**Kick-off: driverless street sweeper**

Towns, parks and campuses ask us for a machine that cleans paths and pavements unattended at night. We will build a battery-electric street sweeper without a cab, 150 a year, to sell from our municipal catalogue at a middle price.

**Work**
- Clear a path at least 1.6 m wide at 4 km/h, for six hours on a charge, and travel at 7 km/h.
- Climb 12% ramps fully loaded.
- Sweep along kerbs, follow gutters 40 mm deep, and survive catching a kerb or post.
- Take leaves, grit, and cans and bottles up to 90 mm thick, without trailing dust.
- Carry 85 kg of litter and 100 litres of water for damping dust.

**What it must fit**
- Litter goes into the towns' own 120 litre two-wheeled bin to EN 840: 480 mm square at the rim, 873 mm high, 480 mm over the wheels. One person must be able to change a full bin without lifting it.
- Our dock supplies 48 V and 60 A. A full charge may take eight hours, with nobody present.

**Limits**
- At most 3.0 m long, 2.1 m wide and 2.1 m high, over everything that sticks out.
- 565 kg empty, for paved areas and tail lifts.
- It lives outdoors, in rain and full sun.
- It must cut its own drives when it touches a person in front or behind, and anyone beside or behind it must be able to stop it by hand.

**Us**
We are a sheet-metal and welding shop. 150 machines a year will not pay for steel moulds or press tools, so large covers have to come from cheap tooling.

## Design

**What the loaded machine asks of its wheels**

I add up the groups first: frame 135 kg, running gear 137, battery 98, air path and bin 103, brushes 56.5, panels 78, electrics 29, water system 13. That is 649.5 kg empty, and about 841 kg with litter and full tanks. On a 12% ramp this needs 841 × 9.81 × 0.12 = 990 N, plus about 165 N of rolling drag. With 247 mm wheels, each of two driven wheels must give 143 N·m.

**Lifting litter to the top of a standard bin**

The bin has to stand above the rear axle, so its rim ends up 1,326 mm over the road. A belt at 45 degrees would need 1.3 m of length to reach it. That is the whole wheelbase, where battery, tanks and filters must go. Suction needs only an upright 160 mm hose, so I accept its price: the fan takes most of the energy.

At 0.37 m³/s the 164 × 124 mm tunnel into the bin runs at 0.37 / 0.0203 = 18 m/s. A screen with 6 mm slots keeps leaves in the bin. Two pleated filters of 3.9 m² follow, at 0.37 × 60 / 7.8 = 2.8 m/min through the cloth. Shakers clean both, and dust falls into a pan. The fan sits on the clean side, driven directly by a 2 kW motor.

Hood, filter chest and scroll are welded from aluminium sheet, mostly 2 mm. The mouth is stainless, because grit would soon strip paint there. Its front is a hinged flap, 15 mm over the road, that swings up to leave about 105 mm for bottles.

**A full bin at knee height**

Bin and litter weigh 93 kg and stand 453 mm up. A one-in-six ramp would be 2.7 m long, longer than the sweeper. Instead the bin stands on a cradle between two lift columns, on a drawer. The columns press the rim on the hood's gasket. To empty, they drop it 10 mm, the drawer comes out 640 mm, and they set the cradle on the road. At 640 mm the cradle's lip clears the rear contact edge by about 10 mm. Bin, litter and cradle need about 1.0 kN; the columns give 2.0 kN together, and their screws lock themselves.

**Brushes that meet gutters and posts**

Two front brushes, centred about 691 mm out and 460 mm across, sweep 2 × (691 + 230) = 1,842 mm. Two middle brushes pass the litter on to the 600 mm mouth.

A brush held at a fixed height would lose a 40 mm gutter. Each front brush therefore hangs on a parallelogram of 220 mm links, and its actuator's pin floats 90 mm in slotted cheeks. From mid-slot, the links can turn about 15 degrees either way, so the brush can follow 48 mm down and 55 mm up. An extension spring carries most of the arm and leaves at most about 50 N on the bristles. With a friction of 0.5 that takes 50 × 0.5 × 0.23 = 5.8 N·m; the gear motor gives 6.4.

Against posts, the arm swings back 60 degrees on a torsion spring, preloaded to 9 N·m. Slipping off, it returns with up to (9 + 18.8) / 2 × 1.05 = 14.6 J, so it lands on a rubber buffer.

Mouth and middle brushes share one lifting frame. I estimate 35 kg, or 350 N, for an actuator rated 1,000 N.

**Rails that change width**

Rails 360 mm off centre all along would run into the front tyres, whose inner faces stand near 344 mm. At 160 mm all along, the rear springs would meet the traction motor, which reaches from 45 to 300 mm. So the front rails stand at 160 mm and the rear ones at 360 mm, joined by a cross member.

That member is twisted. With the whole weight spread between the axles, each side carries 8,250 × 1.3 / 8 / 2 = 670 N·m. In a 40 × 60 × 3 tube this gives 670,000 / (2 × 37 × 57 × 3) = 53 MPa. Doubled for bumps it stays under the 136 MPa shear yield of S235; the fatigue of its welds is still to be worked out. Sawn tube needs only a drilling and welding jig. A cage of 30 mm tube above carries hood, doors and panels.

**Driving and steering**

Gearless hub motors would have to hold 143 N·m each inside a 12 inch rim. One 3 kW motor with a 28:1 differential axle gives 160 N·m a wheel, 400 at peak, and needs one controller and one parking brake. I buy the axle complete.

Steering while standing is the hard case. The tyre stands 92 mm outside its kingpin and is 135 mm wide, so it scrubs on a lever of √(92² + 135²/8) = 104 mm. With half the weight in front and 0.7 friction, each wheel needs about 150 N·m. Through a 130 mm arm that is 2.3 kN at the rack, and about 3.7 kN at full lock, where the inner wheel's lever shrinks to 59 mm. The servo gives 2.4 kN continuously and 4.8 at peak, so full lock at standstill is short-time duty.

**Covers that grow in the sun**

Flanks, doors and skirts are 2 mm aluminium, cut by laser; flanks and rear skirts have one rolled edge. The noses and tail curve both ways at their corners, so they are vacuum formed from ASA, with 1.1 degrees of draft on their sides. An injection mould this large is out of reach at 150 a year. Tanks and sensor pods are rotationally moulded.

ASA grows 531 × 0.000095 × 40 = 2 mm to each side over 40 K. The noses' brackets therefore slide 5.5 mm each way in slotted lugs, and the flanks sit on 3 mm of elastic adhesive.

**Power and cable routes**

The 48 V, 240 Ah pack lies across the body and slides out through a side door. Converters supply 24 V and 12 V. Most control units share one panel behind the nose. Cables pass the deck in grommets or rubber edge trim and have a free loop wherever brushes, mouth or drawer move.

**Building and servicing it**

Weld and coat the frame; fit electrics and tanks; slide in the hood from behind; add drawer, axles, mouth and brush arms; then wheels, battery and harness. Panels go on last, the roof at the very end. Between arch sill and side rail the tanks have 10 mm to spare in height, so their caps go on inside. With the drawer out, eight star screws free the filters and four the leaf screen. Skirts come off by nuts behind them, the rear ones also by two screws each, once the rear door's bonded seal is peeled off them.

**Verdicts**

None of the changes asked for below is in the model yet; those to contact edges, brush arms and bumpers hold up its release.

- Sweeping width: met, 1,842 mm.
- Length, width, height: met. 2.66 m from wing tip to rear edge, 1.88 m with the brush links level, 1.86 m to the mast's cap.
- Empty mass: missed, 649.5 kg without the cables, against 565. Frame and running gear are where to save. Both must be recalculated for lighter tube and axles; whether the tail lifts can take what then remains over is a question for the buyer.
- Litter, 85 kg: within the ratings of slides (about 1.3 of 2.2 kN) and columns (1.0 of 2.0 kN); cradle and slide brackets are to be tested under load.
- Water: met. The 655 mm tanks hold 2 × 2.06 × 4.1 × 6.45 = 109 litres inside their 5 mm walls, less 2 for corners and grooves; 6 of these lie below the outlets, which leaves about 101. Tanks 600 mm tall would leave about 92.
- Six hours: missed, at about 5.6 with the fan at 3,200 rpm, even if the whole charge is usable. Rolling takes 165 × 1.11 = 183 W and the brushes about 200 W, which I put at 0.55 kW with losses; computer, sensors, lamps and pump add about 0.25 kW. That gives 12.3 kWh / (1.4 + 0.8 kW) = 5.6 h. The battery must grow until it yields 2.2 × 6 = 13.2 kWh, which adds at least 7 kg to the empty mass. At full fan speed the present one lasts less than five hours, so the controller must hold the fan to 3,200 rpm while sweeping; a test must show that this speed takes all the litter.
- Travel speed: met, 86 rpm gives 8.0 km/h.
- Ramp: met, 143 of 160 N·m.
- Gutters: met, 48 mm.
- Post strikes and long bottles: missed, each until a change is made and tested. Kerb strikes, dust, rain and full sun: to be tested. Swung right back, the brush guard still stands 759 mm out, past the body's 580; a post there meets a locked arm with 841 × 1.11² / 2 = 520 J, so the arm must yield further, and so must the lug that carries it, which itself stands 649 mm out. And a stiff bottle 90 mm thick turns into the tunnel only up to (160 + 124) × √2 − 2 × 90 = 220 mm long; the turn must be widened for longer ones.
- Bin change without lifting: met, for bins with their lids taken off. Whether the towns will do that is to be asked of the buyer; if not, the bay needs room for an open lid.
- Charging: 240 Ah / 60 A = 4 h plus the final taper; met in time, and the pilot contact starts it unattended. But 16 cells need about 16 × 3.5 = 56 V; unless our dock rises to that, a step-up charger must be added.
- Stopping on touch: missed at the corners. The contact edges cover the middle 850 mm. In front, the right sensor wing reaches about 65 mm further forward, and the brushes also lead the edge. Both edges must span the body's 1,160 mm, the front one ahead of the wing and out to its tip, about 680 mm right of the middle, and each brush arm needs a switch that cuts the drives once it swings back; the sweeper grows to about 2.7 m, and posts will stop it. Whether the drag of a kerb trips these switches is to be tested.
- Stopping by hand: met, by two buttons behind and one on each side. The left one is wired in series with its neighbour behind; without it, a person on the left would have no button.
- Price: not costed; parts and hours must be added up before release.

Other weak spots: the drive's 3.2 kN peak push on one end of either bumper would bend it, so both must be worked out anew for that push at the ends of the wider edges, the rear one without using up the cradle's 10 mm. With one buffer fully squeezed and the other side in rebound, I expect a front tyre just to touch its house; taller buffers or an anti-roll bar must prevent that. The impeller goes out to be balanced on its hub to G6.3, and the fan motor's stiffness on its 10 mm plate needs a running test.

design.py (build123d, millimetres) builds the pieces and their assembly, and ends with product, the parts list, where each made piece names the folder of its shop programs. Its other words: bodies: what moves as one, the first standing still; joins: how the copies of a body hold; joints: a tree, each at 0 in the pose drawn; stops: copies that meet at the end of a range; loops: pins that close a linkage; rolls: how it runs on the floor; springs: their two ends; cables: drawn only; order: each copy with the way it comes from, and how far; show: about six seconds of the product at work; along: threaded on before the wire is fixed; carries: the load of its use; yearly: how many are made in a year; spec: the ratings, loads, sizes and flows of such a product; drives: what moves each axis; tools: tool points with their payload. Part 1 of 6:

FILE: design.py
"""Cabless autonomous street sweeper. The nose points to -y, its left is +x; the origin is on the ground under the front axle."""

import math
from contextlib import contextmanager
from functools import cache

from build123d import *


# ---------------------------------------------------------------- body
HALF = 580  # half of the width over the panels
SKIN, SHELL, TAIL_SHELL = 2, 4, 3  # aluminium panels; formed shells
GAP, HINGE_GAP = 3, 6  # seams
BOND, BEAD, BOW_BEAD = 3, 20, 100  # the panels stand off the frame on elastic adhesive: its thickness, its width, its length on each bow's leg
SEAL_LAP, SEAL_PRESS = (10, 8), 0.7  # a seal's width behind the fixed panel and behind the door; how far the shut door squeezes it
SKIRT_LOW, BELT, CREASE, DOOR_TOP, ROOF = 205, 535, 850, 1305, 1530
FACE, NOSE_SEAM, BROW_SEAM, DOOR_SEAM, SKIRT_SEAM, TAIL_SEAM, TAIL = -565, -475, -125, 447, 958, 1580, 1823
CORNER, BROW_R, CROWN_R, TRIM_R = 60, 310, 5500, 10
DRAFT_ANGLE = 1.1  # sides of the formed shells
DRAFT = math.tan(math.radians(DRAFT_ANGLE))
BOW_FRONT, SHOULDER_Z, CHIN_Z, NOSE_LOW, NOSE_EDGE_R = -660, 718, 362, 313, 70
NOSE_CUT = [(446, 308), (556, 460)]  # the corner that clears the brush links
LAMP_X, LAMP_Z, LAMP_D, LAMP_SEAT, LAMP_SCREW_PITCH = 388, 458, 100, -636, 56
GROOVE_ROOT, GROOVE_HALF, GROOVE_Z = -622, 250, (398, 538)
STRIP_Z, STRIP_LENGTH, STRIP_WIDTH, STRIP_TURN = 1040, 270, 28, 33
MARKER_Z, MARKER_Y = 630, (-515, 1745)
NOSE_CAMERA_Z, BROW_CAMERA, FLANK_CAMERA, REAR_CAMERA_Z = 1277, (-315, 1440), (552, 1435), 1365
TAIL_SLOPE = ((TAIL, 1420), (1650, ROOF - 1.5))
FLANK_EDGE, ROOF_LAP, ROOF_TOP = 440, (40, 15), ROOF + SKIN  # the roof lies over the flanks, and over brow and tail
LOUVRE_Y, LOUVRE_Z, LOUVRE_SLOT, LOUVRE_PITCH, LOUVRE_ROWS = 98, 1408, (104, 5), (116, 12.5), 9
LOUVRE_BAFFLE = (250, 28, 140)  # length, depth and height of the tray behind the slots
FLAP = (497, 715, 1061, 1244)  # y0, y1, z0, z1 of the water flap
HATCH = (1031, 1494, 820, 1200)  # service hatch
HINGE_INSET = (45, 70)  # their hinges, from the top and the bottom
REAR_DOOR_HALF, REAR_DOOR_Z = 331, (425, 1332)
DOOR_HINGE_Z, HINGE_AXIS, HINGE_SCREWS, LEAF_SCREWS, RIB_START = (700, 1150), (9, 14), 68, (55, 100), 35  # axis: from the post, and behind the skin
CATCH, CATCH_FOOT, CATCH_SCREWS, STRIKE, LOCK_STUB = (60, 14, 30), 5, 52, 4, 80  # a lock's length, depth and height; its foot's thickness and screw pitch; the strike's thickness; the hatch lock's tube
CATCH_Z = {"door": sum(DOOR_HINGE_Z) / 2, "water flap": sum(FLAP[2:]) / 2, "hatch": sum(HATCH[2:]) / 2}
TAIL_LAMP, STOP_BUTTON, SIDE_STOP = (450, 900), (450, 1200), (1700, 1130)  # x and z; y and z on both sides
TAIL_CONTROLS = {"Main switch": (-450, 1080), "Lift switch": (450, 1080), "Release lock": (-450, 720), "Sounder": (450, 720)}  # x and z
TAIL_SCREW_Z, TAIL_SLEEVE = (600, 1000, 1290), 10  # the screws clamp sleeves of this diameter, not the plastic
RANGERS = ((450, 460), (200, 320))  # x and z of the ultrasonic heads in skirt and valance
QUARTER = [(NOSE_SEAM + GAP, CREASE + GAP), (BROW_SEAM, 1035), (BROW_SEAM, DOOR_TOP - GAP), (NOSE_SEAM + GAP, DOOR_TOP - GAP)]
QUARTER_R, PANE_TAPE = (2, 110, 2, TRIM_R - GAP), (12, 1)  # the pane's corners; width and thickness of its tape
FRONT_ARCH = [(-352, 305), (-262, 440), (-160, 503), (145, 503), (280, 395), (297, SKIRT_LOW)]
REAR_ARCH_R = 310
HOUSING_Y, HOUSING_SIDE, HOUSING_TOP, HOUSING_SHEET = (620, 845), (360, 1638), (158, 1768), 3  # roof housing
MAST_Y, MAST_FOOT, LIDAR, SHADE = 715, (116, 14), (72, 58), (152, 12)  # diameter, height
MAST_GASKET = (3, 2)  # free and squeezed
ANTENNA_Y, STUB_AERIAL = -30, (-85, 690)
WING_ROOT, WING_TURN, WING_LENGTH = (-432, 1312), -135, 322  # x and z on the nose; heading from +x
POD_ROOT, POD_TURN, POD_LENGTH, POD_TILT = (438, 1352), -82, 116, 18
POD_WALL, DOME_D, DOME_BODY = 4, 60, 38
POD_SCREWS = (56, 64)  # across and up

# ---------------------------------------------------------------- chassis and cage
RAIL, CAGE, BEAM, AXLE = (40, 60, 3), (30, 30, 2), (40, 40, 3), (40, 60, 4)  # box tubes: width, height, wall
LIGHT_RAIL, BOW = (40, 60, 2), (30, 30, 1.5)  # for the short members at the rear, and under the roof
GUIDE, RIB, HEAVY_PLATE = (30, 3), (20, 2), 8  # angles: leg, wall
RAIL_Z, RAIL_LOW, RAIL_TOP, DECK = 390, 360, 420, 2
DECK_TOP = RAIL_TOP + DECK
FRONT_RAIL_X, REAR_RAIL_X, INSIDE = 160, 360, HALF - SKIN
FRONT_OUTRIGGER_Y, MID_MEMBER_Y, REAR_OUTRIGGER_Y, FRAME_END = -420, 330, (SKIRT_SEAM, 1680), TAIL - TAIL_SHELL
FRAME_HALF = INSIDE - BOND
CAGE_X, CAGE_FRONT, SILL_Z, HEADER_Z = FRAME_HALF - 15, -470, 535, 1288
POST_Y, BOW_Y, BOW_R = (CAGE_FRONT + 15, DOOR_SEAM + 41, TAIL_SEAM - 15), (-105, DOOR_SEAM + 41, 1030, TAIL_SEAM - 15), 90
CROSS_TUBE_Z, HOOD_RAIL_X, REAR_POST_X = (800, HEADER_Z), 345, 375
SILL_END, TAIL_SILL_Y, SKIRT_POST, BEARER_X = SKIRT_SEAM + 15, (TAIL_SEAM - 30, 1695), 290, 520  # the sill steps up over the rear wheel
NOSE_BOLT_Z = {"lower": (585, 640), "upper": (950, 1130)}
BRACKET_X, BRACKET_PAD, NOSE_BOLT_X = 500, 50, 531
NOSE_LUG, NOSE_SLOT = 2.5, (21, 12)  # each nose slides on sleeves in the slots of four lugs, 5.5 each way: 2 for the sun's heat, 3 for the frame's errors
HOUSE_TOP = 548  # 52 over the tyres
FRONT_HOUSE = [(FRONT_OUTRIGGER_Y + 20, 305), (FRONT_OUTRIGGER_Y + 20, HOUSE_TOP), (MID_MEMBER_Y - 20, HOUSE_TOP), (MID_MEMBER_Y - 20, 210)]
REAR_HOUSE = [(REAR_OUTRIGGER_Y[0] + 20, 210), (REAR_OUTRIGGER_Y[0] + 20, 470), (1060, HOUSE_TOP), (1500, HOUSE_TOP), (REAR_OUTRIGGER_Y[1] - 20, 430), (REAR_OUTRIGGER_Y[1] - 20, 210)]
FRONT_HOUSE_X, REAR_HOUSE_X, HOUSE_SCREW_INSET = (205, CAGE_X - 16), (393, FRAME_HALF - 1), 55  # inner and outer edge
BUMPER_Y, BUMPER_Z, BUMPER_D, BUMPER_HALF, BUMPER_BOLT_Y = -700, 290, 32, 425, (-375, -335)
BAR_Y, BAR_HALF, EDGE_RAIL, EDGE_SCREW_X = -648, 400, (12, 26), (-300, 0, 300)  # the square bar behind the contact edge; the edge's rail: depth, height
REAR_BAR, REAR_HANGER_X = (FRAME_END - 15, 185), 280  # y and z
SKIRT_TAB, STUD_SPAN, STUD_HOLE, HEAVY_WASHER = (96, 26), 70, 10, 3  # the skirts' studs have 2 of play in these tabs
TAB_Z = {FRONT_OUTRIGGER_Y: (490, RAIL_Z), DOOR_SEAM: (370, 245), SKIRT_SEAM: (445, 335), REAR_OUTRIGGER_Y[1]: (RAIL_Z, 280)}
BACK_SCREW_X, SKIRT_SCREW_Z, VALANCE_SCREW_Z = (100, REAR_HANGER_X, REAR_POST_X), 490, 240  # valance and rear skirts: along the rear member, in the rear posts, in the bumper's hangers

# ---------------------------------------------------------------- running gear
WHEELBASE, WHEEL_R, TYRE_W, RIM_R, WHEEL_INSET = 1300, 247, 135, 170, 20  # 135/70 R12
STUD_CIRCLE, HUB_SPIGOT, WHEEL_WEB = 100, 60, 12  # 4 x 100 hub with M12 x 1.5 studs
STUD_PITCH, STUD_KNURL, NUT_CONE = 1.5, 12.5, (14, 21)  # the wheel nuts' 60 degree seat: least and largest diameter
REAR_FACE = 527
KINGPIN_X, HUB_FACE, AXLE_END, FORK = 320, 112, 275, 10
KINGPIN_HEAD = (30, 8, 24)  # diameter, height, and across the flats that a spanner holds
KNUCKLE = ((-22, 48), 50, 54)  # x limits, width, height
HUB_BEARING_X, DISC_R, CALIPER_BOLTS = (58, 103), 100, [(-62, 28), (-62, -28)]
STEER_EYE, STEER_ARM_Z, RACK_EYE, RACK_Y, RACK_TRAVEL = (-32, 130), (235, 243), 30, 185, 70
RACK_POSE = -42
RACK_FEET = [(x, RACK_Y + y) for x in (95, -95) for y in (-34, 34)]
SPRING_HALF, SPRING_W, LEAF, SPRING_PLATE, U_BOLT = 290, 50, 7, 10, (66, 51)
DAMPER_X, DAMPER_MEMBER = (80, 250), -200  # front and rear; y from each axle
SPRING_PAD, CENTRE_BOLT = 90, (14, 7)  # length of the pads on the axles; diameter and height of the centre bolt's head, which dowels each spring in its pad
BUFFER = (40, 30)  # diameter, height: 14 of free travel, and 9 more as it is squeezed

# ---------------------------------------------------------------- brush linkages
CHANNEL, PIVOT_DEPTH, PIN_D = (40, 45, 4), 30, 10  # U section: width, depth, wall
CHANNEL_LENGTH, CHANNEL_END, LINK_GAP, LINK = 210, 14, 92, 220
ARM_Y, ARM_PIVOT, ARM_DROOP, LIFT_EYE, CHANNEL_WINDOW = -505, (298, 409), 25, 185, (40, 24)
ACTUATOR_LENGTH, LIFT, PRESS = 340, 80, 70  # as new bristles touch; the stroke up from there, and down for gutters and wear
STROKE, FLOAT, CHEEK = LIFT + PRESS, 90, 5  # each lift's pin has FLOAT of play in two slotted cheeks, so that brushes and mouth follow the road
AT_WORK = FLOAT / 2  # to sweep, each rod runs on until its pin is in the middle of its slots
FLOAT_RISE, BALANCE_HOOK, BALANCE_X, BALANCE = FLOAT + 32, (130, 32), 200, (26, 3)  # the pin over the link; the balance spring's hooks, its diameter and wire
SWING_X, SWING_RANGE, BRUSH_REACH, BRUSH_TILT, PLATE, PLATE_TOP = 575, 60, 117, 4, 6, 133
SWING_AHEAD, ARM_REST = 8, 6  # the swing axis before the links; the arm's angle on its stop
STOP_R, STOP_D, STOP_ANGLE, LUG_TOP = 56, 16, -75, 64
STOP_SLOT, PEG_ANGLE, PEG_LENGTH = 22, 45, 27  # the slot is 3 clear on each side of the stop pin; the peg that anchors the spring
BUFFER_Z, BUFFER_PRESS, OVERRUN = 30, 1, 15  # each arm springs back on to a rubber buffer: its height, its squeeze at rest, and the degrees that the slot leaves it to yield
SWING_BEARING_Z, HOUSING_D, HOUSING_BOLTS = (4, 56), 56, 69
COIL_R, COIL_WIRE, COIL_PITCH, COIL_TURNS, COIL_PRELOAD, COIL_LEG = 32.5, 6, 6.5, 6, 55, 52  # 9 N m on its stop, 260 N on each leg
GUARD_R, GUARD_D, GUARD_ARC, SPOKES, NOZZLE_R = 130, 12, (-125, 65), (-70, 25), 156
BRUSH_R, DISC_D, DISC_T, BRUSH_SEAT, TUFTS = 230, 250, 22, -21, 80
GEARBOX, MOTOR_D, MOTOR_TOP, MOTOR_BOLTS = (90, 42), 78, 140, 104
HUB_BOLTS, HUB_COLLAR, HUB_SPIGOT_LENGTH, KEYWAY = 72, 13, 17, (6, 12.8)  # DIN 6885 keyway
HUB_SPACER, SWING_SPACER = (26, 32), (21, 27)  # bore, outside
MID_BRUSH = (450, 490)
MID_PIVOT, MID_DROOP, CARRIER_HALF, GANTRY_X = (250, 311), 10.5, 480, 290
MID_ARM, MID_FLANGE, MID_LUG = (290, 45), 72, 4  # each middle brush's own pivot, behind and above its motor's face; the back of its motor plate; the lugs' thickness

# ---------------------------------------------------------------- air and water
HOSE_Y, HOSE_D, COLLAR = 870, 160, (60, 2)
MOUTH_PLAN, MOUTH_LOW, MOUTH_SHEET, SKID = [(300, 640), (300, 790), (125, 970)], 35, 3, (60, 30)  # the walls' noses: length, slope
FLAP_AXIS, FLAP_LEVER, FLAP_STROKE, FLAP_DRIVE, FLAP_HINGE_X = (725, PLATE_TOP + 2), (45, 42), 60, (135, 920), (-260, 0, 260)  # lever: length, lean; drive: x, y of its rear eye
FLAP_Z, FLAP_GAP, SKIRT_GAP = 78, 15, 3  # the front rubbers' screws; over the ground: 0.37 m3/s pass these gaps at 30 m/s
MOUTH_BEAM_X, MOUTH_BOLT_Y, ROLLER_AT, FLAP_STRIP = 200, (775, 825), (765, 53), (240, 50, 95)  # strip: length, z, screw pitch
ROLLER_SET = 20  # rollers and rubbers can be reset by so much as the rubbers wear
HOOD_Y, HOOD_HALF, HOOD_FLOOR, HOOD_TOP, FLOOR_T = (380, 1700), 262, HEADER_Z + 45, 1485, 3
HOOD_SCREW_Y, BULKHEAD_Y, PARTITION_Y = (260, 700, 1140, 1620), 660, 1085
DUCT, DEFLECTOR, DUCT_END = (82, 124), 70, 1395  # half width and height, for 18 m/s; the slope that turns the litter; where its roof comes down over the bin
BIN_OPENING, GASKET = (215, 1245, 1675), (42, 10, 7)  # half width and y limits; the gasket's width, free and squeezed height
SCREEN, SCREEN_COLUMN, SCREEN_GAP = (90, 6, 9), 98, 3  # the leaf screen's slots: length, width, pitch; the pitch of their columns; its room to shake
BOBBIN, BOBBIN_SPAN, SCREEN_SHAKER_Y = (25, 40, 11), (294, 369), 1435  # its rubber mounts: diameter, height, depth of the threads
CHEST_HALF, CHEST_Y, CHEST_LOW, CHEST_OPENING, TUBE_SHEET_Y, TUBE_SHEET_STEP = 272, (968, 1195), 440, (244, 600, 1265), 1026, 1275
FILTER, FILTER_X, FILTER_Z, PLEATS = (230, 650, 100), 127, 930, 32  # 3.9 m2 each: 2.9 m/min through the cloth
CLAMP_SCREW_Z, LID_SCREW_X, LID_SCREW_Z, LID_GASKET = (-220, 220), 258, (640, 920, 1200), (6, 4)
PAN_OPENING, PAN_GAP, PAN_HOOK = (250, 562), (6, 9, 6), (35, 2, 400)  # half width and top; free beside, under and over the dust pan; its hook's U section: size, wall, length
PAN_GASKET = (13, 8, 5.5)  # width, free and squeezed height
FAN_Y, IMPELLER_D, BLADES, SCROLL_HEIGHT, FAN_BOLTS, FAN_MOTOR_BOLTS = 480, 360, 8, 110, 394, 115
FAN_PLATE = 10  # thick and light, so that the motor doesn't rock on it at the fan's speeds
SCROLL = [(-285, HOSE_Y + 88 - FAN_Y), (-285, -260, 265), (235, -260, 240), (235, 210, 215), (-110, 210, 6), (-110, HOSE_Y + 88 - FAN_Y)]
EXHAUST_X, EXHAUST_LOW, BAFFLE = (SCROLL[0][0] + SCROLL[-1][0]) / 2, 405, (170, 85)  # the air leaves under the deck, toward the rear; baffle: width, depth
BIN_Y, BIN_RIM, BIN_HEIGHT, BIN_WHEEL = 1460, 480, 873, (186, 100)  # EN 840, 120 litres; y and radius of its wheels
BIN_Z, BIN_DROP, DRAWER = HOOD_FLOOR - GASKET[2] - BIN_HEIGHT, 10, 640  # pressed on its gasket; it drops clear, is drawn out, and is lowered to the road
CRADLE_HALF, CRADLE_T, CRADLE_SIDE, CRADLE_END = 224, 4, 590, 1720
CRADLE_FLOOR, CRADLE_LIP = 6, 70  # the floor is thicker than the sides, as it carries the bin's wheels behind its flanges; the lip's height
BIN_BAR, BAR_CLEVIS, HANDLE = (1685, 540), (15, 25), (200, 55, 16, 32)  # the bar behind the bin: y, height over the cradle; its clevises, inward and outward of their pins; the handle's span, reach, rod and bends
COLUMN, COLUMN_X, COLUMN_Y, COLUMN_LOW, COLUMN_END, COLUMN_STROKE, CARRIAGE = (40, 80, 770), 288, 1440, 428, 12, 460, (100, 150)
COLUMN_SCREWS, CARRIAGE_SCREWS, DRAWER_PLATE = (50, (560, 690)), (70, 110), 5
DRAWER_TIE = (CHEST_Y[1] + PAN_GASKET[2] + FLOOR_T + PAN_HOOK[0] / 2, 485)
SLIDE, SLIDE_Y, SLIDE_Z, SLIDE_SCREWS = (19, 76, 800), 1010, 466, ((40, 400, 760), (30, 170, 310, 510))  # telescopic rail; screws along its fixed and its moving member
TANK, TANK_AT, TANK_WALL, FILLER, STRAP_X = (216, 420, 655), (435, 690), 5, (70, -84, 28), 49  # 53 litres, 50 of them above the outlet; filler: d, y, height
OUTLET_Z, TANK_PAD, TANK_STOP = 40, (10, 7), (60, 130)  # the pad free and squeezed; the stops' length, and y from the tank's middle
OUTLET_TUBE = 10  # outside diameter of the push-in tube from each tank to the pump

# ---------------------------------------------------------------- electrics
BATTERY, BATTERY_Y, BATTERY_BOLTS = (430, 640, 280), 165, (220, 668)  # it lies across, on two rails that rest on the door sills
PANEL_HALF, PANEL_T, PANEL_SCREW_X = 520, 3, (-480, 0, 480)
BOARD, BOARD_HOLES, BOARD_AT, BOARD_STAND = (200, 100), (190, 90), (375, 1040), 10
CHARGER_Z, CHARGER_BOLTS = 285, 150
# Sealed units: width, depth, height, number of plugs
UNITS = {"Computer": (250, 170, 80, 5), "Vehicle controller": (330, 110, 58, 22), "Satellite receiver": (110, 80, 35, 3), "Network switch": (170, 80, 58, 11),
         "Safety relay": (130, 80, 58, 8), "Converter 24 V": (160, 80, 60, 2), "Converter 12 V": (130, 80, 50, 2), "Brush driver": (80, 60, 54, 5), "Fuse box": (140, 80, 58, 9), "Fan driver": (140, 100, 55, 3),
         "Power box": (240, 150, 130, 12), "Traction controller": (200, 140, 70, 7), "Brake unit": (150, 100, 95, 6), "Water pump": (170, 80, 90, 5), "Water valve": (100, 50, 60, 4), "Filter shaker": (90, 70, 50, 1), "Screen shaker": (80, 50, 34, 1)}
ON_PANEL = [("Computer", -335, 1170), ("Network switch", -85, 1235), ("Satellite receiver", 95, 1235), ("Safety relay", 255, 1235), ("Fuse box", 428, 1235), ("Vehicle controller", 0, 1040), ("Fan driver", -425, 880),
            ("Converter 12 V", -259, 848), ("Converter 24 V", -82, 848), *(("Brush driver", 85 + 114 * k, 840) for k in range(4))]  # toward the right, height; 80 are free under every socket
ON_DECK = [("Brake unit", 0, -375), ("Power box", 0, -237), ("Traction controller", -200, 490), ("Water pump", 200, 830), ("Water valve", 205, 500)]
POWER_WAY, BRUSH_WAY, MOTOR_WAY, MAST_WAY = (0, -112, 80), (280, 700, 44), (-72, -22, 388, 506), 80  # cable ways in the deck and the roof housing

# ---------------------------------------------------------------- fastenings
CLINCH = {5: (6.4, 8.7, 2), 6: (8.7, 11, 4)}  # self-clinching nuts for sheet: hole, body, height
RIVET_NUT = {3: (5, 9), 5: (7, 11), 6: (9, 13), 8: (11, 16)}  # blind rivet nuts for tubes and closed pods: hole, length
SLEEVE, SLEEVE_HOLE = (16, 2.5), 16.25  # the tube that takes the clamping force of an M10 bolt: diameter, wall
SEAT_FIT = 0.014  # M7 seats for the bearings' outer rings
WASHER = 1.6  # thickness of an ISO 7093 washer for M6


# ================================================================ drawing aids
UP, DOWN, LEFT, RIGHT, FORE, AFT = (0, 0, 1), (0, 0, -1), (1, 0, 0), (-1, 0, 0), (0, -1, 0), (0, 1, 0)
ON_BASE = (Align.CENTER, Align.CENTER, Align.MIN)
CLEAR = {3: 3.4, 4: 4.5, 5: 5.5, 6: 6.6, 8: 9, 10: 11, 12: 13.5}  # ISO 273 medium
PITCH = {3: 0.5, 4: 0.7, 5: 0.8, 6: 1, 8: 1.25, 10: 1.5, 12: 1.75, 16: 2}


def polar(r, degrees):
    return r * math.cos(math.radians(degrees)), r * math.sin(math.radians(degrees))


def ring_of(across, count, first=0):
    return [polar(across / 2, first + 360 * k / count) for k in range(count)]


def corners(dx, dy):
    return [(sx * dx / 2, sy * dy / 2) for sx in (1, -1) for sy in (1, -1)]


def meet(first, r1, second, r2, side):
    """Where two circles in a plane cross, to the left (1) or right (-1) of the line between their centres."""
    first, gap = Vector(*first), Vector(*second) - Vector(*first)
    along = (r1 ** 2 - r2 ** 2 + gap.length ** 2) / (2 * gap.length)
    return first + (gap * along + Vector(-gap.Y, gap.X) * side * math.sqrt(r1 ** 2 - along ** 2)) / gap.length


def facing(at, z_way, x_way=None):
    return Plane(origin=at, x_dir=x_way, z_dir=z_way).location


def hole(at, way, d, depth):
    """Drills the piece that is being built."""
    with Locations(facing(at, way)):
        Cylinder(d / 2, depth, align=ON_BASE, mode=Mode.SUBTRACT)


def boss(at, way, d, height):
    with Locations(facing(at, way)):
        Cylinder(d / 2, height, align=ON_BASE)


def block(x, y, z, mode=Mode.ADD):
    """A box between the limits x, y and z."""
    with Locations((sum(x) / 2, sum(y) / 2, sum(z) / 2)):
        Box(abs(x[1] - x[0]), abs(y[1] - y[0]), abs(z[1] - z[0]), mode=mode)


def outline(points, plane=Plane.XY):
    """A face through points (u, v) or (u, v, corner radius)."""
    flat = [p[:2] for p in points]
    clockwise = sum(a[0] * b[1] - a[1] * b[0] for a, b in zip(flat, flat[1:] + flat[:1])) < 0
    with BuildSketch(plane) as sketch:
        Polygon(*(flat[::-1] if clockwise else flat), align=None)
        for u, v, *radius in points:
            if radius and radius[0]:
                fillet(sketch.vertices().sort_by_distance((u, v, 0))[0], radius[0])
    return sketch.sketch


def window(u0, u1, v0, v1, radius, plane=Plane.XY):
    return outline([(u0, v0, radius), (u1, v0, radius), (u1, v1, radius), (u0, v1, radius)], plane)


def folded(points, thickness, plane=Plane.XY):
    """Section of a sheet that lies to the left of points; a third number is that bend's inside radius, else one thickness."""
    ways = [(Vector(*b[:2]) - Vector(*a[:2])).normalized() for a, b in zip(points, points[1:])]
    near, far = [], []
    for p, a, b in zip(points, ways[:1] + ways, ways + ways[-1:]):
        shift = Vector(-a.Y - b.Y, a.X + b.X) * thickness / (1 + a.dot(b))
        inside, turn = p[2] if len(p) > 2 else thickness, a.cross(b).Z
        radii = (0, 0) if abs(turn) < 1e-9 else (inside + thickness, inside) if turn > 0 else (inside, inside + thickness)
        near.append((p[0], p[1], radii[0]))
        far.append((p[0] + shift.X, p[1] + shift.Y, radii[1]))
    return outline(near + far[::-1], plane)


def spun(profile):
    """Revolves points (radius, z) about z into the piece that is being built."""
    revolve(outline(profile, Plane.XZ), Axis.Z)


def tapped(at, way, d, depth, male=False):
    return {"male": male, "d": d, "pitch": PITCH[d], "from": list(at), "to": list(Vector(at) + Vector(way) * depth)}


def nose_half(y):
    return HALF + SKIN + (y - BROW_SEAM) * DRAFT


def tail_half(y):
    return HALF - (y - TAIL_SEAM) * DRAFT


def inset(points, wall, hollow=-1):
    """An open profile moved to its right by wall; corner radii shrink with it, or grow in a hollow."""
    ways = [(Vector(*b[:2]) - Vector(*a[:2])).normalized() for a, b in zip(points, points[1:])]
    shifts = [Vector(a.Y + b.Y, -a.X - b.X) * wall / (1 + a.dot(b)) for a, b in zip(ways[:1] + ways, ways + ways[-1:])]
    return [(p[0] + s.X, p[1] + s.Y, *(r + hollow * wall for r in p[2:])) for p, s in zip(points, shifts)]


def shell_body(profile, wall, half, base, tip, crowned):
    """The side profile carried across the body from the plane y = base, with drafted sides and round corners."""
    with BuildPart() as body:
        section = outline(inset(profile, wall), Plane.YZ)
        if crowned:
            crown = Axis((0, FACE + CROWN_R, 0), UP)
            loft([section.rotate(crown, turn) for turn in (-7, -3.5, 0, 3.5, 7)])
        else:
            extrude(section, amount=HALF + CORNER, both=True)
        plan = [(half(base) - wall, base), (half(tip) - wall, tip), (wall - half(tip), tip), (wall - half(base), base)]
        extrude(outline(plan), amount=2 * ROOF, mode=Mode.INTERSECT)
        sides = [f for f in body.faces() if abs(f.normal_at().X) > 0.99]
        fillet([e for f in sides for e in f.edges() if abs(e.center().Y - base) > 1], CORNER - wall)
    return body.part


UPPER_BASE, LOWER_BASE, TAIL_BASE = BROW_SEAM + 15, NOSE_SEAM + 15, TAIL_SEAM - 22  # where each forming tool meets its table
LAMP_HOLES = [(0, 12), (LAMP_SCREW_PITCH / 2, CLEAR[4]), (-LAMP_SCREW_PITCH / 2, CLEAR[4])]
BROW_Z = ROOF + (FACE - BROW_SEAM) * DRAFT


@cache
def upper_nose_body(wall):
    profile = [(0, CREASE - 160), (FACE, CREASE - 90, NOSE_EDGE_R), (FACE, BROW_Z, BROW_R), (0, ROOF - BROW_SEAM * DRAFT)]
    return shell_body(profile, wall, nose_half, UPPER_BASE, 2 * FACE, True)


def lamp_cone(side, y, radius, flare, length):
    rings = [Face(Wire.make_circle(radius + flare * rise, Plane((side * LAMP_X, y - rise, LAMP_Z), UP, FORE))) for rise in (0, length / 2, length)]
    loft(rings, mode=Mode.SUBTRACT)


@cache
def lower_nose_body(wall):
    rise = (CREASE - SHOULDER_Z) / (FACE - BOW_FRONT)
    profile = [(BOW_FRONT + 280, CHIN_Z - 290), (BOW_FRONT, CHIN_Z, NOSE_EDGE_R), (BOW_FRONT, SHOULDER_Z, NOSE_EDGE_R), (BOW_FRONT + 280, SHOULDER_Z + 280 * rise)]
    with BuildPart() as body:
        add(shell_body(profile, wall, nose_half, LOWER_BASE, 2 * FACE, True))
        slopes = [(z - LAMP_Z) / (GROOVE_ROOT - BOW_FRONT) for z in GROOVE_Z]
        vee = [(BOW_FRONT - 10, GROOVE_Z[0] + 10 * slopes[0]), (GROOVE_ROOT, LAMP_Z, 12), (BOW_FRONT - 10, GROOVE_Z[1] + 10 * slopes[1])]
        with BuildPart(mode=Mode.SUBTRACT):
            extrude(outline(inset(vee, wall, 1), Plane.YZ), amount=LAMP_X, both=True)
            for s in (1, -1):  # the groove runs out round each lamp
                lamp_cone(s, GROOVE_ROOT + 8 + 1.14 * wall, LAMP_X - GROOVE_HALF + 16, -1.8, 56)
        for s in (1, -1):
            lamp_cone(s, LAMP_SEAT + wall, LAMP_D / 2 + 3 + 0.27 * wall, 1.7, 30)
    return body.part


@cache
def tail_body(wall):
    profile = [(TAIL_SEAM - 100, ROOF + 100 * DRAFT), (*TAIL_SLOPE[1], 150), (*TAIL_SLOPE[0], NOSE_EDGE_R), (TAIL, BELT - 80, NOSE_EDGE_R), (TAIL_SEAM - 100, BELT - 160)]
    return shell_body(profile, wall, tail_half, TAIL_BASE, 2 * TAIL, False)


def on_face(x, z):
    """The place on the upper nose at x and z, its z axis pointing out."""
    tangent_z = BROW_Z - BROW_R * math.tan(math.pi / 4 - math.atan(DRAFT) / 2)
    lean = math.asin(max(z - tangent_z, 0) / BROW_R)
    r = CROWN_R - BROW_R * (1 - math.cos(lean))
    turn = math.asin(x / r)
    out = (math.sin(turn) * math.cos(lean), -math.cos(turn) * math.cos(lean), math.sin(lean))
    return facing((x, FACE + CROWN_R - r * math.cos(turn), z), out, (math.cos(turn), math.sin(turn), 0))


def on_corner(z):
    """The place on the upper nose's left corner, STRIP_TURN round from the front."""
    x = nose_half(NOSE_SEAM - 10) - CORNER
    y = FACE + CROWN_R - math.sqrt((CROWN_R - CORNER) ** 2 - x * x)
    out = Vector(*polar(1, STRIP_TURN - 90))
    return facing(Vector(x, y, z) + out * CORNER, out, UP)


def pod_screws(root):
    return [on_face(root[0] + dx, root[1] + dz) for dx, dz in corners(*POD_SCREWS)]


def pierce(place, d, depth=SHELL):
    """A hole through a wall whose outer face lies at place."""
    with Locations(place * Pos(0, 0, -depth / 2)):
        Cylinder(d / 2, depth + 6, mode=Mode.SUBTRACT)


def marker_place(y, z=MARKER_Z):
    half, slope = (nose_half, -DRAFT) if y < 0 else (tail_half, DRAFT)
    return facing((half(y), y, z), (1, slope, 0), (-slope, 1, 0))


def on_back(x, z):
    return facing((x, TAIL, z), AFT, LEFT)


def stop_buttons():
    return [*pair(on_back(*STOP_BUTTON)), *pair(marker_place(*SIDE_STOP))[::-1]]


def nose_cameras():
    return [on_face(0, NOSE_CAMERA_Z), *pair(marker_place(*BROW_CAMERA))]


def make_upper_nose():
    with BuildPart() as nose:
        add(upper_nose_body(0))
        add(upper_nose_body(SHELL), mode=Mode.SUBTRACT)
        split(bisect_by=Plane.XY.offset(CREASE + GAP))
        split(bisect_by=Plane.XZ.offset(-BROW_SEAM))
        for place in pair(facing((nose_half(NOSE_SEAM), NOSE_SEAM, 0), (1, DRAFT, 0), (-DRAFT, 1, 0)), "z"):  # door openings
            extrude(window(0, HALF, 0, DOOR_TOP, TRIM_R, Plane(place)), amount=CORNER, both=True, mode=Mode.SUBTRACT)
        for place in nose_cameras():
            pierce(place, 20)
        for place in pair(on_corner(STRIP_Z)):
            pierce(place, 8)
        for root in (WING_ROOT, POD_ROOT):
            pierce(on_face(root[0], root[1] - 12), 16)
            for place in pod_screws(root):
                pierce(place, CLEAR[5])
    return nose.part


def make_lower_nose():
    with BuildPart() as nose:
        add(lower_nose_body(0))
        add(lower_nose_body(SHELL), mode=Mode.SUBTRACT)
        block((-2 * HALF, 2 * HALF), (2 * FACE, NOSE_SEAM), (NOSE_LOW, CREASE), Mode.INTERSECT)
        for s in (1, -1):
            cut = [NOSE_CUT[0], (*NOSE_CUT[1], TRIM_R), (HALF + 20, NOSE_CUT[1][1]), (HALF + 20, NOSE_CUT[0][1])]
            extrude(outline([(s * x, *rest) for x, *rest in cut], Plane.XZ), amount=-2 * FACE, mode=Mode.SUBTRACT)
            for dx, d in LAMP_HOLES:
                pierce(facing((s * LAMP_X + dx, LAMP_SEAT, LAMP_Z), FORE), d)
        for place in pair(marker_place(MARKER_Y[0])):
            pierce(place, 12)
    return nose.part


def make_tail():  # back face
    with BuildPart() as tail:
        add(tail_body(0))
        add(tail_body(TAIL_SHELL), mode=Mode.SUBTRACT)
        block((-2 * HALF, 2 * HALF), (TAIL_SEAM + GAP, 2 * TAIL), (BELT + GAP, 2 * ROOF), Mode.INTERSECT)
        half = REAR_DOOR_HALF + HINGE_GAP
        extrude(window(-half, half, 0, REAR_DOOR_Z[1] + GAP, TRIM_R, Plane.XZ), amount=-2 * TAIL, mode=Mode.SUBTRACT)
        pierce(facing((0, TAIL, REAR_CAMERA_Z), AFT), 20)
        for place in stop_buttons() + [on_back(*at) for at in TAIL_CONTROLS.values()]:
            pierce(place, 22.5)
        for s in (1, -1):
            for z in TAIL_SCREW_Z:  # wide enough for the shell to grow with the heat
                pierce(on_back(s * REAR_POST_X, z), TAIL_SLEEVE + 3)
            for dx, d in LAMP_HOLES:
                pierce(facing((s * TAIL_LAMP[0] + dx, TAIL, TAIL_LAMP[1]), AFT), d)
        for place in pair(marker_place(MARKER_Y[1])):
            pierce(place, 12)
    return tail.part


# ================================================================ sensor pods
def pod_place(root, turn):
    return Pos(on_face(*root).position) * Rot(0, 0, turn)


def wing_body(wall):
    """Along x from the nose: a flat cap that overhangs a keel, which rises to the tip."""
    def section(x, half, keel, low, waist, high, taper=1):
        side = [(half - 6, high, 14), (half, waist, 5), (0.88 * half, waist - 0.08 * half), (keel, low, 9)]
        points = inset([(0, high), *side, (0, low)], taper * wall)[1:-1]
        return outline(points + [(-u, *rest) for u, *rest in points[::-1]], Plane.YZ.offset(x))
    with BuildPart() as body:
        loft([section(-110, 76, 52, -84, -8, 50), section(WING_LENGTH - 30, 44, 34, 4, 30, 64), section(WING_LENGTH - wall, 30, 21, 8, 26, 46, 0.72)], ruled=True)
    return body.part


def pod_body(wall):
    """Along x from the nose, with a face that looks a little down."""
    with BuildPart() as body:
        lean = math.tan(math.radians(POD_TILT))
        side = [(-92, 58), (POD_LENGTH - 18, 72), (POD_LENGTH + 38 * lean, 38), (POD_LENGTH - 72 * lean, -72), (-92, -52)]
        extrude(outline(inset(side, wall), Plane.XZ), amount=52 - wall, both=True)
        fillet([e for e in body.edges() if e.center().X > -89], 12 - wall)
    return body.part


WING_DOME = facing((WING_LENGTH - 62, 0, -3), (88, 0, -402), AFT)
POD_DOME = facing((POD_LENGTH, 0, 0), (math.cos(math.radians(POD_TILT)), 0, -math.sin(math.radians(POD_TILT))), AFT)


def pod_solid(body, root, turn, wall):
    return body(wall) - upper_nose_body(-wall).moved(pod_place(root, turn).inverse())


def pod_holes(root, turn, dome):
    """(place on the outside, diameter): the lidar and its screws, the screws from the nose, the cable."""
    on_nose = [(place, RIVET_NUT[5][0]) for place in pod_screws(root)] + [(on_face(root[0], root[1] - 12), 16)]
    return [(dome, DOME_BODY + 0.5), *((dome * Pos(*at), RIVET_NUT[3][0]) for at in DOME_SCREWS), *((pod_place(root, turn).inverse() * place * Rot(180, 0, 0), d) for place, d in on_nose)]


def sensor_shell(body, root, turn, dome):
    """A closed hollow pod whose root follows the nose."""
    with BuildPart() as pod:
        add(pod_solid(body, root, turn, 0))
        add(pod_solid(body, root, turn, POD_WALL), mode=Mode.SUBTRACT)
        for place, d in pod_holes(root, turn, dome):
            pierce(place, d, POD_WALL)
    return pod.part


def make_sensor_wing():
    return sensor_shell(wing_body, WING_ROOT, WING_TURN, WING_DOME)


def make_sensor_pod():
    return sensor_shell(pod_body, POD_ROOT, POD_TURN, POD_DOME)


# ================================================================ panels
def flank(side):
    with BuildPart() as panel:
        section = folded([(HALF, BELT + GAP), (HALF, ROOF, CORNER - SKIN), (FLANK_EDGE, ROOF)], SKIN, Plane.XZ.offset(-BROW_SEAM - GAP))
        extrude(section, amount=BROW_SEAM + GAP - TAIL_SEAM)
        outside = Plane.YZ.offset(HALF)
        openings = [window(NOSE_SEAM, DOOR_SEAM + HINGE_GAP / 2, 0, DOOR_TOP, 5, outside), window(*FLAP, 8, outside), window(*HATCH, 8, outside)]
        for opening in openings:
            extrude(opening, amount=-SKIN, mode=Mode.SUBTRACT)
        with BuildSketch(outside):
            with Locations((LOUVRE_Y, LOUVRE_Z)), GridLocations(*LOUVRE_PITCH, 2, LOUVRE_ROWS):
                SlotOverall(*LOUVRE_SLOT)
            with Locations(FLANK_CAMERA):
                Circle(10)
        extrude(amount=-SKIN, mode=Mode.SUBTRACT)
        if side < 0:
            mirror(about=Plane.YZ, mode=Mode.REPLACE)
    return panel.part


def make_left_flank():
    return flank(1)


def make_right_flank():
    return flank(-1)


def flat_panel(points, thickness=SKIN, holes=()):
    """A flat piece about its middle plane, with holes (x, y, diameter)."""
    with BuildPart() as panel:
        extrude(outline(points), amount=thickness / 2, both=True)
        for x, y, d in holes:
            hole((x, y, -thickness), UP, d, 2 * thickness)
    return panel.part


def oblong(u0, u1, v0, v1, radius=3):
    return [(u0, v0, radius), (u1, v0, radius), (u1, v1, radius), (u0, v1, radius)]


SIDE_DOOR = (NOSE_SEAM + GAP, DOOR_SEAM - HINGE_GAP / 2, BELT + GAP, DOOR_TOP - GAP)


def make_side_door():
    return flat_panel(oblong(*SIDE_DOOR, TRIM_R - GAP))


def make_quarter_light():  # dark glazing on the door
    return flat_panel([(*p, r) for p, r in zip(QUARTER, QUARTER_R)])


def make_pane_tape():  # round the quarter light's edge; it takes up the growth of acrylic against aluminium
    width, thickness = PANE_TAPE
    inner = inset(QUARTER[-1:] + QUARTER + QUARTER[:1], -width)[1:-1]
    with BuildPart() as tape:
        extrude(outline([(*p, r) for p, r in zip(QUARTER, QUARTER_R)]), amount=thickness / 2, both=True)
        extrude(outline([(*p, max(r - width, 0)) for p, r in zip(inner, QUARTER_R)]), amount=thickness, both=True, mode=Mode.SUBTRACT)
    return tape.part


def make_water_flap():
    return flat_panel(oblong(FLAP[0] + GAP, FLAP[1] - HINGE_GAP, FLAP[2] + GAP, FLAP[3] - GAP, 6))


def make_service_hatch():
    return flat_panel(oblong(HATCH[0] + HINGE_GAP, HATCH[1] - GAP, HATCH[2] + GAP, HATCH[3] - GAP, 6))


def make_rear_door():
    return flat_panel(oblong(-REAR_DOOR_HALF - GAP, REAR_DOOR_HALF, *REAR_DOOR_Z, 8))


TABS = [(y, z) for y, heights in TAB_Z.items() for z in heights]
SKIRT_SPANS = (NOSE_SEAM, DOOR_SEAM), (DOOR_SEAM, SKIRT_SEAM), (SKIRT_SEAM, TAIL)
SKIRT_STUDS = [[(y + dy, z) for y, z in TABS for dy in (STUD_SPAN / 2, -STUD_SPAN / 2) if start < y + dy < end] for start, end in SKIRT_SPANS]  # welded on the inside before painting


def make_skirt_tab():
    length, width = SKIRT_TAB
    return flat_panel(oblong(-length / 2, length / 2, -width / 2, width / 2, 6), BOND, [(s * STUD_SPAN / 2, 0, STUD_HOLE) for s in (1, -1)])


def make_front_skirt():
    arch = [(*p, r) for p, r in zip(FRONT_ARCH, (10, 250, 60, 50, 190, 10))]
    return flat_panel([(NOSE_SEAM + GAP, BELT), (NOSE_SEAM + GAP, FRONT_ARCH[0][1], 10), *arch, (DOOR_SEAM - 1, SKIRT_LOW), (DOOR_SEAM - 1, BELT)])


def make_middle_skirt():
    return flat_panel(oblong(DOOR_SEAM + 1, SKIRT_SEAM - 1, SKIRT_LOW, BELT, 2))


def rear_skirt(side):
    with BuildPart() as skirt:
        back = TAIL - TAIL_SHELL + SKIN
        section = folded([(HALF, SKIRT_SEAM + 1), (HALF, back, CORNER - SKIN), (REAR_DOOR_HALF + HINGE_GAP, back)], SKIN, Plane.XY.offset(SKIRT_LOW))
        extrude(section, amount=BELT - SKIRT_LOW)
        hole((HALF, WHEELBASE, SKIRT_LOW), RIGHT, 2 * REAR_ARCH_R, SKIN)
        hole((RANGERS[0][0], back, RANGERS[0][1]), FORE, 20, SKIN)
        for z in (RAIL_Z, SKIRT_SCREW_Z):
            hole((REAR_POST_X, back, z), FORE, 7.5, SKIN)
        if side < 0:
            mirror(about=Plane.YZ, mode=Mode.REPLACE)
    return skirt.part


def make_left_rear_skirt():
    return rear_skirt(1)


def make_right_rear_skirt():
    return rear_skirt(-1)


def make_roof():
    with BuildPart() as roof:
        half = FLANK_EDGE + ROOF_LAP[0]
        extrude(window(-half, half, BROW_SEAM - ROOF_LAP[1], TAIL_SEAM + ROOF_LAP[1], 10), amount=SKIN)
        extrude(window(-250, 250, HOUSING_Y[0] + 30, HOUSING_Y[1] - 30, 20), amount=SKIN, mode=Mode.SUBTRACT)  # under the housing
        hole((0, ANTENNA_Y, 0), UP, 16.5, SKIN)  # 5/8-11 antenna stud
    return roof.part


def make_roof_tape():  # between a bow and the roof
    return flat_panel(oblong(5 - FLANK_EDGE, FLANK_EDGE - 5, -11, 11, 0), BOND)


def housing_profile():
    (side, shoulder), (top, height) = HOUSING_SIDE, HOUSING_TOP
    return [(side, ROOF_TOP), (side, shoulder, 12), (top, height, 12), (-top, height, 12), (-side, shoulder, 12), (-side, ROOF_TOP)]


def make_roof_housing():
    with BuildPart() as housing:
        extrude(folded(housing_profile(), HOUSING_SHEET, Plane.XZ.offset(-HOUSING_Y[0])), amount=HOUSING_Y[0] - HOUSING_Y[1])
        holes = [(0, MAST_Y, MAST_WAY), (*STUB_AERIAL, 10.5), *((x, MAST_Y + y, CLINCH[5][0]) for x, y in FOOT_SCREWS)]
        for x, y, d in holes:
            hole((x, y, HOUSING_TOP[1]), DOWN, d, HOUSING_SHEET)
    return housing.part


def make_housing_end():
    edge = [(p[0], p[1], *(r + HOUSING_SHEET for r in p[2:])) for p in housing_profile()[::-1]]
    return flat_panel(inset(edge, HOUSING_SHEET), HOUSING_SHEET)


def pair(place, even="y"):
    """A place and its mirror image, for a piece that is even along its own x, y or z."""
    plane, across = Plane(place), lambda v: Vector(-v.X, v.Y, v.Z)
    return [place, facing(across(plane.origin), across(plane.z_dir) * (-1 if even == "z" else 1), across(plane.x_dir) * (-1 if even == "x" else 1))]


# ================================================================ chassis and cage
def box_tube(size, length, holes=()):
    """Along z from 0. holes: (wall, z, diameter), and y if it is off the middle; the wall is "+x", "-x", "+y" or "-y", or "x" or "y" for a hole right through."""
    width, height, wall = size
    with BuildPart() as tube:
        with BuildSketch():
            RectangleRounded(width, height, 2 * wall)
            RectangleRounded(width - 2 * wall, height - 2 * wall, wall, mode=Mode.SUBTRACT)
        extrude(amount=length)
        for side, z, d, *y in holes:
            out = Vector(width, 0) if "x" in side else Vector(0, height)
            out *= -0.5 if "-" in side else 0.5
            hole(out + (0, sum(y), z), -out, d, 2 * out.length if len(side) == 1 else wall)
    return tube.part


def house_screw_x(edges):
    return edges[0] + HOUSE_SCREW_INSET, edges[1] - HOUSE_SCREW_INSET


NOSE_MEMBER_HALF = ARM_PIVOT[0] - PIVOT_DEPTH
FRONT_RAIL_Y, REAR_RAIL_Y = (ARM_Y + 20, MID_MEMBER_Y - 20), (MID_MEMBER_Y + 20, FRAME_END - 40)
HOOD_RAIL_Y, REAR_MEMBER_HALF = (CAGE_FRONT, FRAME_END - 4), REAR_POST_X + 20
SILL_TOP, HEADER_LOW = SILL_Z + 15, HEADER_Z - 15


def make_front_rail():
    return box_tube(RAIL, FRONT_RAIL_Y[1] - FRONT_RAIL_Y[0], [("x", y - FRONT_RAIL_Y[0], SLEEVE_HOLE) for y in BUMPER_BOLT_Y] + [("-y", -FRONT_RAIL_Y[0], RIVET_NUT[8][0])])


def make_rear_rail():
    return box_tube(RAIL, REAR_RAIL_Y[1] - REAR_RAIL_Y[0], [("-y", WHEELBASE - REAR_RAIL_Y[0], RIVET_NUT[8][0])])


def make_nose_member():
    return box_tube(RAIL, 2 * NOSE_MEMBER_HALF)


def make_middle_member():
    return box_tube(RAIL, 2 * FRAME_HALF, [("-x", FRAME_HALF + s * x, RIVET_NUT[6][0]) for x in house_screw_x(FRONT_HOUSE_X) for s in (1, -1)])


def make_rear_member():
    return box_tube(LIGHT_RAIL, 2 * REAR_MEMBER_HALF, [("+x", REAR_MEMBER_HALF + s * x, RIVET_NUT[6][0]) for x in BACK_SCREW_X for s in (1, -1)])


def make_front_cross_member():
    return box_tube(RAIL, 2 * FRONT_RAIL_X - 40)


def make_rear_cross_member():
    return box_tube(RAIL, 2 * REAR_RAIL_X - 40)


def outrigger(size, rail_x, house_x):
    return box_tube(size, FRAME_HALF - rail_x - 20, [("+x", x - rail_x - 20, RIVET_NUT[6][0]) for x in house_screw_x(house_x)])


def make_front_outrigger():
    return outrigger(RAIL, FRONT_RAIL_X, FRONT_HOUSE_X)


def make_rear_outrigger():
    return outrigger(LIGHT_RAIL, REAR_RAIL_X, REAR_HOUSE_X)


def make_sill_stub():
    return box_tube(CAGE, SILL_Z - 15 - RAIL_TOP)


def make_side_rail():
    return box_tube(CAGE, TAIL_SEAM - CAGE_FRONT)


def make_sill():
    return box_tube(CAGE, SILL_END - CAGE_FRONT)


def make_arch_sill():
    return box_tube(CAGE, TAIL_SILL_Y[0] - SILL_END + CAGE[1])


def make_skirt_post():
    return box_tube(CAGE, SKIRT_POST)


def make_tank_bearer():
    return box_tube(CAGE, REAR_OUTRIGGER_Y[0] - MID_MEMBER_Y - RAIL[0])


BATTERY_Z = SILL_TOP + CAGE[1]


def make_battery_rail():
    return box_tube(CAGE, 2 * CAGE_X, [("+y", CAGE_X + s * BATTERY_BOLTS[1] / 2, RIVET_NUT[8][0]) for s in (1, -1)])


def make_battery_post():
    return box_tube(CAGE, SILL_TOP - DECK_TOP)

def make_tail_sill():
    return box_tube(CAGE, TAIL_SILL_Y[1] - TAIL_SILL_Y[0])


def catch_holes(wall, z, *y):
    return [(wall, z + s * CATCH_SCREWS / 2, RIVET_NUT[6][0], *y) for s in (1, -1)]


def make_front_post():
    return box_tube(CAGE, HEADER_LOW - SILL_TOP, catch_holes("+y", CATCH_Z["door"] - SILL_TOP))


def make_lock_stub():
    return box_tube(CAGE, LOCK_STUB, catch_holes("-y", LOCK_STUB / 2))


HINGE_HOLES_Z = [z + s * HINGE_SCREWS / 2 for z in DOOR_HINGE_Z for s in (1, -1)]


def make_side_post():
    return box_tube(CAGE, HEADER_LOW - SILL_TOP, [("-y", z - SILL_TOP, RIVET_NUT[6][0]) for z in HINGE_HOLES_Z] + catch_holes("+y", CATCH_Z["water flap"] - SILL_TOP))


def make_corner_post():
    return box_tube(CAGE, HEADER_LOW - SILL_TOP + CAGE[1])


def make_rear_post():
    """Drilled for the hinges on one side and for the lock on the other, so that it serves either hand."""
    holes = [("-x", z - RAIL_TOP, RIVET_NUT[6][0], -BOND) for z in HINGE_HOLES_Z] + [("+y", z - RAIL_TOP, RIVET_NUT[6][0]) for z in (SKIRT_SCREW_Z, *TAIL_SCREW_Z)]
    return box_tube(CAGE, HOOD_FLOOR - RAIL_TOP, holes + catch_holes("+x", CATCH_Z["door"] - RAIL_TOP, -BOND))


def make_cross_tube():
    return box_tube(CAGE, 2 * CAGE_X - 30, [("+x", CAGE_X - 15 + x, RIVET_NUT[5][0]) for x in PANEL_SCREW_X])


def make_hood_rail():
    return box_tube(CAGE, HOOD_RAIL_Y[1] - HOOD_RAIL_Y[0], [("+y", y - HOOD_RAIL_Y[0], RIVET_NUT[5][0]) for y in HOOD_SCREW_Y])


def make_hood_outrigger():
    return box_tube(CAGE, CAGE_X - HOOD_RAIL_X)


def make_actuator_stub():
    return box_tube(CAGE, CAGE_FRONT - ARM_Y + 50)


BOW_FOOT = HEADER_Z + 15
BOW_RISE = ROOF - BOND - 15 - BOW_FOOT


def make_roof_bow():
    with BuildPart() as bow:
        with BuildLine(Plane.XZ):
            FilletPolyline((CAGE_X, 0), (CAGE_X, BOW_RISE), (-CAGE_X, BOW_RISE), (-CAGE_X, 0), radius=BOW_R)
        with BuildSketch(), Locations((CAGE_X, 0)):
            RectangleRounded(*BOW[:2], 2 * BOW[2])
            RectangleRounded(BOW[0] - 2 * BOW[2], BOW[1] - 2 * BOW[2], BOW[2], mode=Mode.SUBTRACT)
        sweep()
    return bow.part


def channel(width, start, end, holes, d):
    """A U section along z, its back on y = 0, with holes through both legs."""
    with BuildPart() as piece:
        block((-width / 2, width / 2), (0, CHANNEL[1]), (start, end))
        block((CHANNEL[2] - width / 2, width / 2 - CHANNEL[2]), (CHANNEL[2], CHANNEL[1]), (start, end), Mode.SUBTRACT)
        for z in holes:
            hole((width / 2, PIVOT_DEPTH, z), RIGHT, d, width)
    return piece.part


def make_clevis():
    return channel(CHANNEL[0], -15, 15, [0], PIN_D)


def make_link_channel():
    with BuildPart() as upright:
        add(channel(CHANNEL[0], 0, CHANNEL_LENGTH, [CHANNEL_END, CHANNEL_END + LINK_GAP], PIN_D))
        hole((0, 0, CHANNEL_WINDOW[0]), AFT, CHANNEL_WINDOW[1], CHANNEL[2])
    return upright.part


def make_spring_hanger():
    return channel(SPRING_W + 10, -25, 25, [0], CLEAR[10])


def angle_bar(leg, wall, length):
    with BuildPart() as bar:
        extrude(outline([(0, 0), (leg, 0), (leg, wall), (wall, wall), (wall, leg), (0, leg)]), amount=length / 2, both=True)
    return bar.part


def make_tank_stop():
    return angle_bar(*GUIDE, TANK_STOP[0])


RIB_LENGTHS, RIB_SCREW = (800, 560), 11  # on a side door and on the rear door; its screws from the skin


def rib(length):
    """Drilled at both ends, so that it serves either hand."""
    with BuildPart() as bar:
        add(angle_bar(*RIB, length))
        for z in (s * (length / 2 + RIB_START - x) for s in (1, -1) for x in LEAF_SCREWS):
            hole((RIB_SCREW, 0, z), AFT, CLEAR[5], RIB[1])
    return bar.part


def make_door_rib():
    return rib(RIB_LENGTHS[0])


def make_rear_door_rib():
    return rib(RIB_LENGTHS[1])


def unit_holes(name):
    width, depth, *_ = UNITS[name]
    return corners(width + 16, depth - 24) if depth >= 100 else [(width / 2 + 8, 0), (-width / 2 - 8, 0)]


def deck_place(name, x, y):
    """Units beside the middle lie fore and aft, plugs to the left; the others across."""
    return Pos(x, y, DECK_TOP) * Rot(0, 0, 90 if x else 0 if name == "Brake unit" else 180)


STRAP_FOOT = TANK[1] / 2 + 22
BAFFLE_SCREWS = [(EXHAUST_X + s * 40, HOSE_Y - HOSE_D / 2 - 28) for s in (1, -1)]
DECK_NUTS = {5: [tuple((deck_place(*unit) * Pos(*at)).position)[:2] for unit in ON_DECK for at in unit_holes(unit[0])],
             6: [(s * TANK_AT[0] + x, TANK_AT[1] + y) for s in (1, -1) for x, y in corners(2 * STRAP_X, 2 * STRAP_FOOT)]}
DECK_WAYS = [POWER_WAY, BRUSH_WAY, (-BRUSH_WAY[0], *BRUSH_WAY[1:])]


def make_deck():
    tongue, wings, bay, waist = FRONT_HOUSE_X[0] - 5, FRAME_HALF - 34, REAR_POST_X - 22, REAR_HOUSE_X[0] - 5
    half = [(tongue, FRONT_OUTRIGGER_Y - 12, 6), (tongue, MID_MEMBER_Y - 12, 6), (wings, MID_MEMBER_Y - 12, 6), (wings, REAR_OUTRIGGER_Y[0] + 12, 6),
            (waist, REAR_OUTRIGGER_Y[0] + 12, 6), (waist, FRAME_END - 48, 6), (bay, FRAME_END - 48, 6), (bay, FRAME_END - 8, 6)]
    with BuildPart() as deck:
        extrude(outline(half + [(-x, y, r) for x, y, r in half[::-1]]), amount=DECK)
        extrude(window(-40, 40, CARRIER_Y - 36, CARRIER_Y + 98, 10), amount=DECK, mode=Mode.SUBTRACT)  # middle lift actuator
        extrude(window(*MOTOR_WAY, 12), amount=DECK, mode=Mode.SUBTRACT)
        extrude(window(EXHAUST_X - 18, EXHAUST_X + 18, HOSE_Y, HOSE_Y + HOSE_D / 2 + 18, 3), amount=DECK, mode=Mode.SUBTRACT)  # lets the hose clamp's screw pass
        holes = [(0, HOSE_Y, HOSE_D + 36), (EXHAUST_X, HOSE_Y, HOSE_D + 18), *DECK_WAYS, *((*at, CLINCH[5][0]) for at in BAFFLE_SCREWS)]
        holes += [(x, y, CLINCH[d][0]) for d, points in DECK_NUTS.items() for x, y in points]
        for x, y, d in holes:
            hole((x, y, 0), UP, d, DECK)
    return deck.part


def wheel_house(profile, edges):
    """Across x about its middle, so that it serves both sides."""
    width = edges[1] - edges[0]
    with BuildPart() as house:
        extrude(folded(profile[::-1], SKIN, Plane.YZ), amount=width / 2, both=True)
        for s in (1, -1):
            hole((s * (width / 2 - HOUSE_SCREW_INSET), profile[0][0], RAIL_Z), AFT, 8, profile[-1][0] - profile[0][0])
    return house.part


def make_front_wheel_house():
    return wheel_house(FRONT_HOUSE, FRONT_HOUSE_X)


def make_rear_wheel_house():
    return wheel_house(REAR_HOUSE, REAR_HOUSE_X)


def house_wall(profile):
    return flat_panel([(profile[0][0], DECK_TOP + 1), *((*p, 2 * SKIN) for p in profile[1:-1]), (profile[-1][0], DECK_TOP + 1)])


def make_front_house_wall():
    return house_wall(FRONT_HOUSE)


def make_rear_house_wall():
    return house_wall(REAR_HOUSE)


def make_nose_lug():
    with BuildPart() as lug:
        add(flat_panel(oblong(-18, CAGE_X - NOSE_BOLT_X, -15, 15), NOSE_LUG))
        with BuildSketch():
            SlotOverall(*NOSE_SLOT)
        extrude(amount=NOSE_LUG, both=True, mode=Mode.SUBTRACT)
    return lug.part


def behind_nose(front, gap):
    """The ends of a bracket's pad, so far behind the inside of a nose."""
    radius = FACE + CROWN_R - front - SHELL - gap
    return [(x, FACE + CROWN_R - math.sqrt(radius ** 2 - x * x)) for x in (BRACKET_X - BRACKET_PAD, BRACKET_X)]


def nose_bracket(front, heights):
    """A Z of 3 mm steel from the lugs to a pad behind the nose; about the middle of its height."""
    span, seat = heights[1] - heights[0], CAGE_FRONT - NOSE_LUG
    with BuildPart() as bracket:
        section = folded([*behind_nose(front, BOND), (BRACKET_X, seat - 3), (NOSE_BOLT_X + 15, seat - 3)], 3)
        extrude(section, amount=span / 2 + 15, both=True)
        for z in (span / 2, -span / 2):
            hole((NOSE_BOLT_X, seat, z), FORE, CLINCH[6][0], 3)
    return bracket.part


def nose_bead(front, heights):
    """Elastic adhesive between pad and shell, which grows by 0.45 at each end of the longer one."""
    start, end = (Vector(*at) for at in behind_nose(front, BOND))
    with BuildPart() as bead:
        extrude(folded([tuple(end + (start - end).normalized() * 6)[:2], tuple(start)[:2]], BOND), amount=(heights[1] - heights[0]) / 2 + 15, both=True)
    return bead.part


def make_upper_nose_bracket():
    return nose_bracket(FACE, NOSE_BOLT_Z["upper"])


def make_lower_nose_bracket():
    return nose_bracket(BOW_FRONT, NOSE_BOLT_Z["lower"])
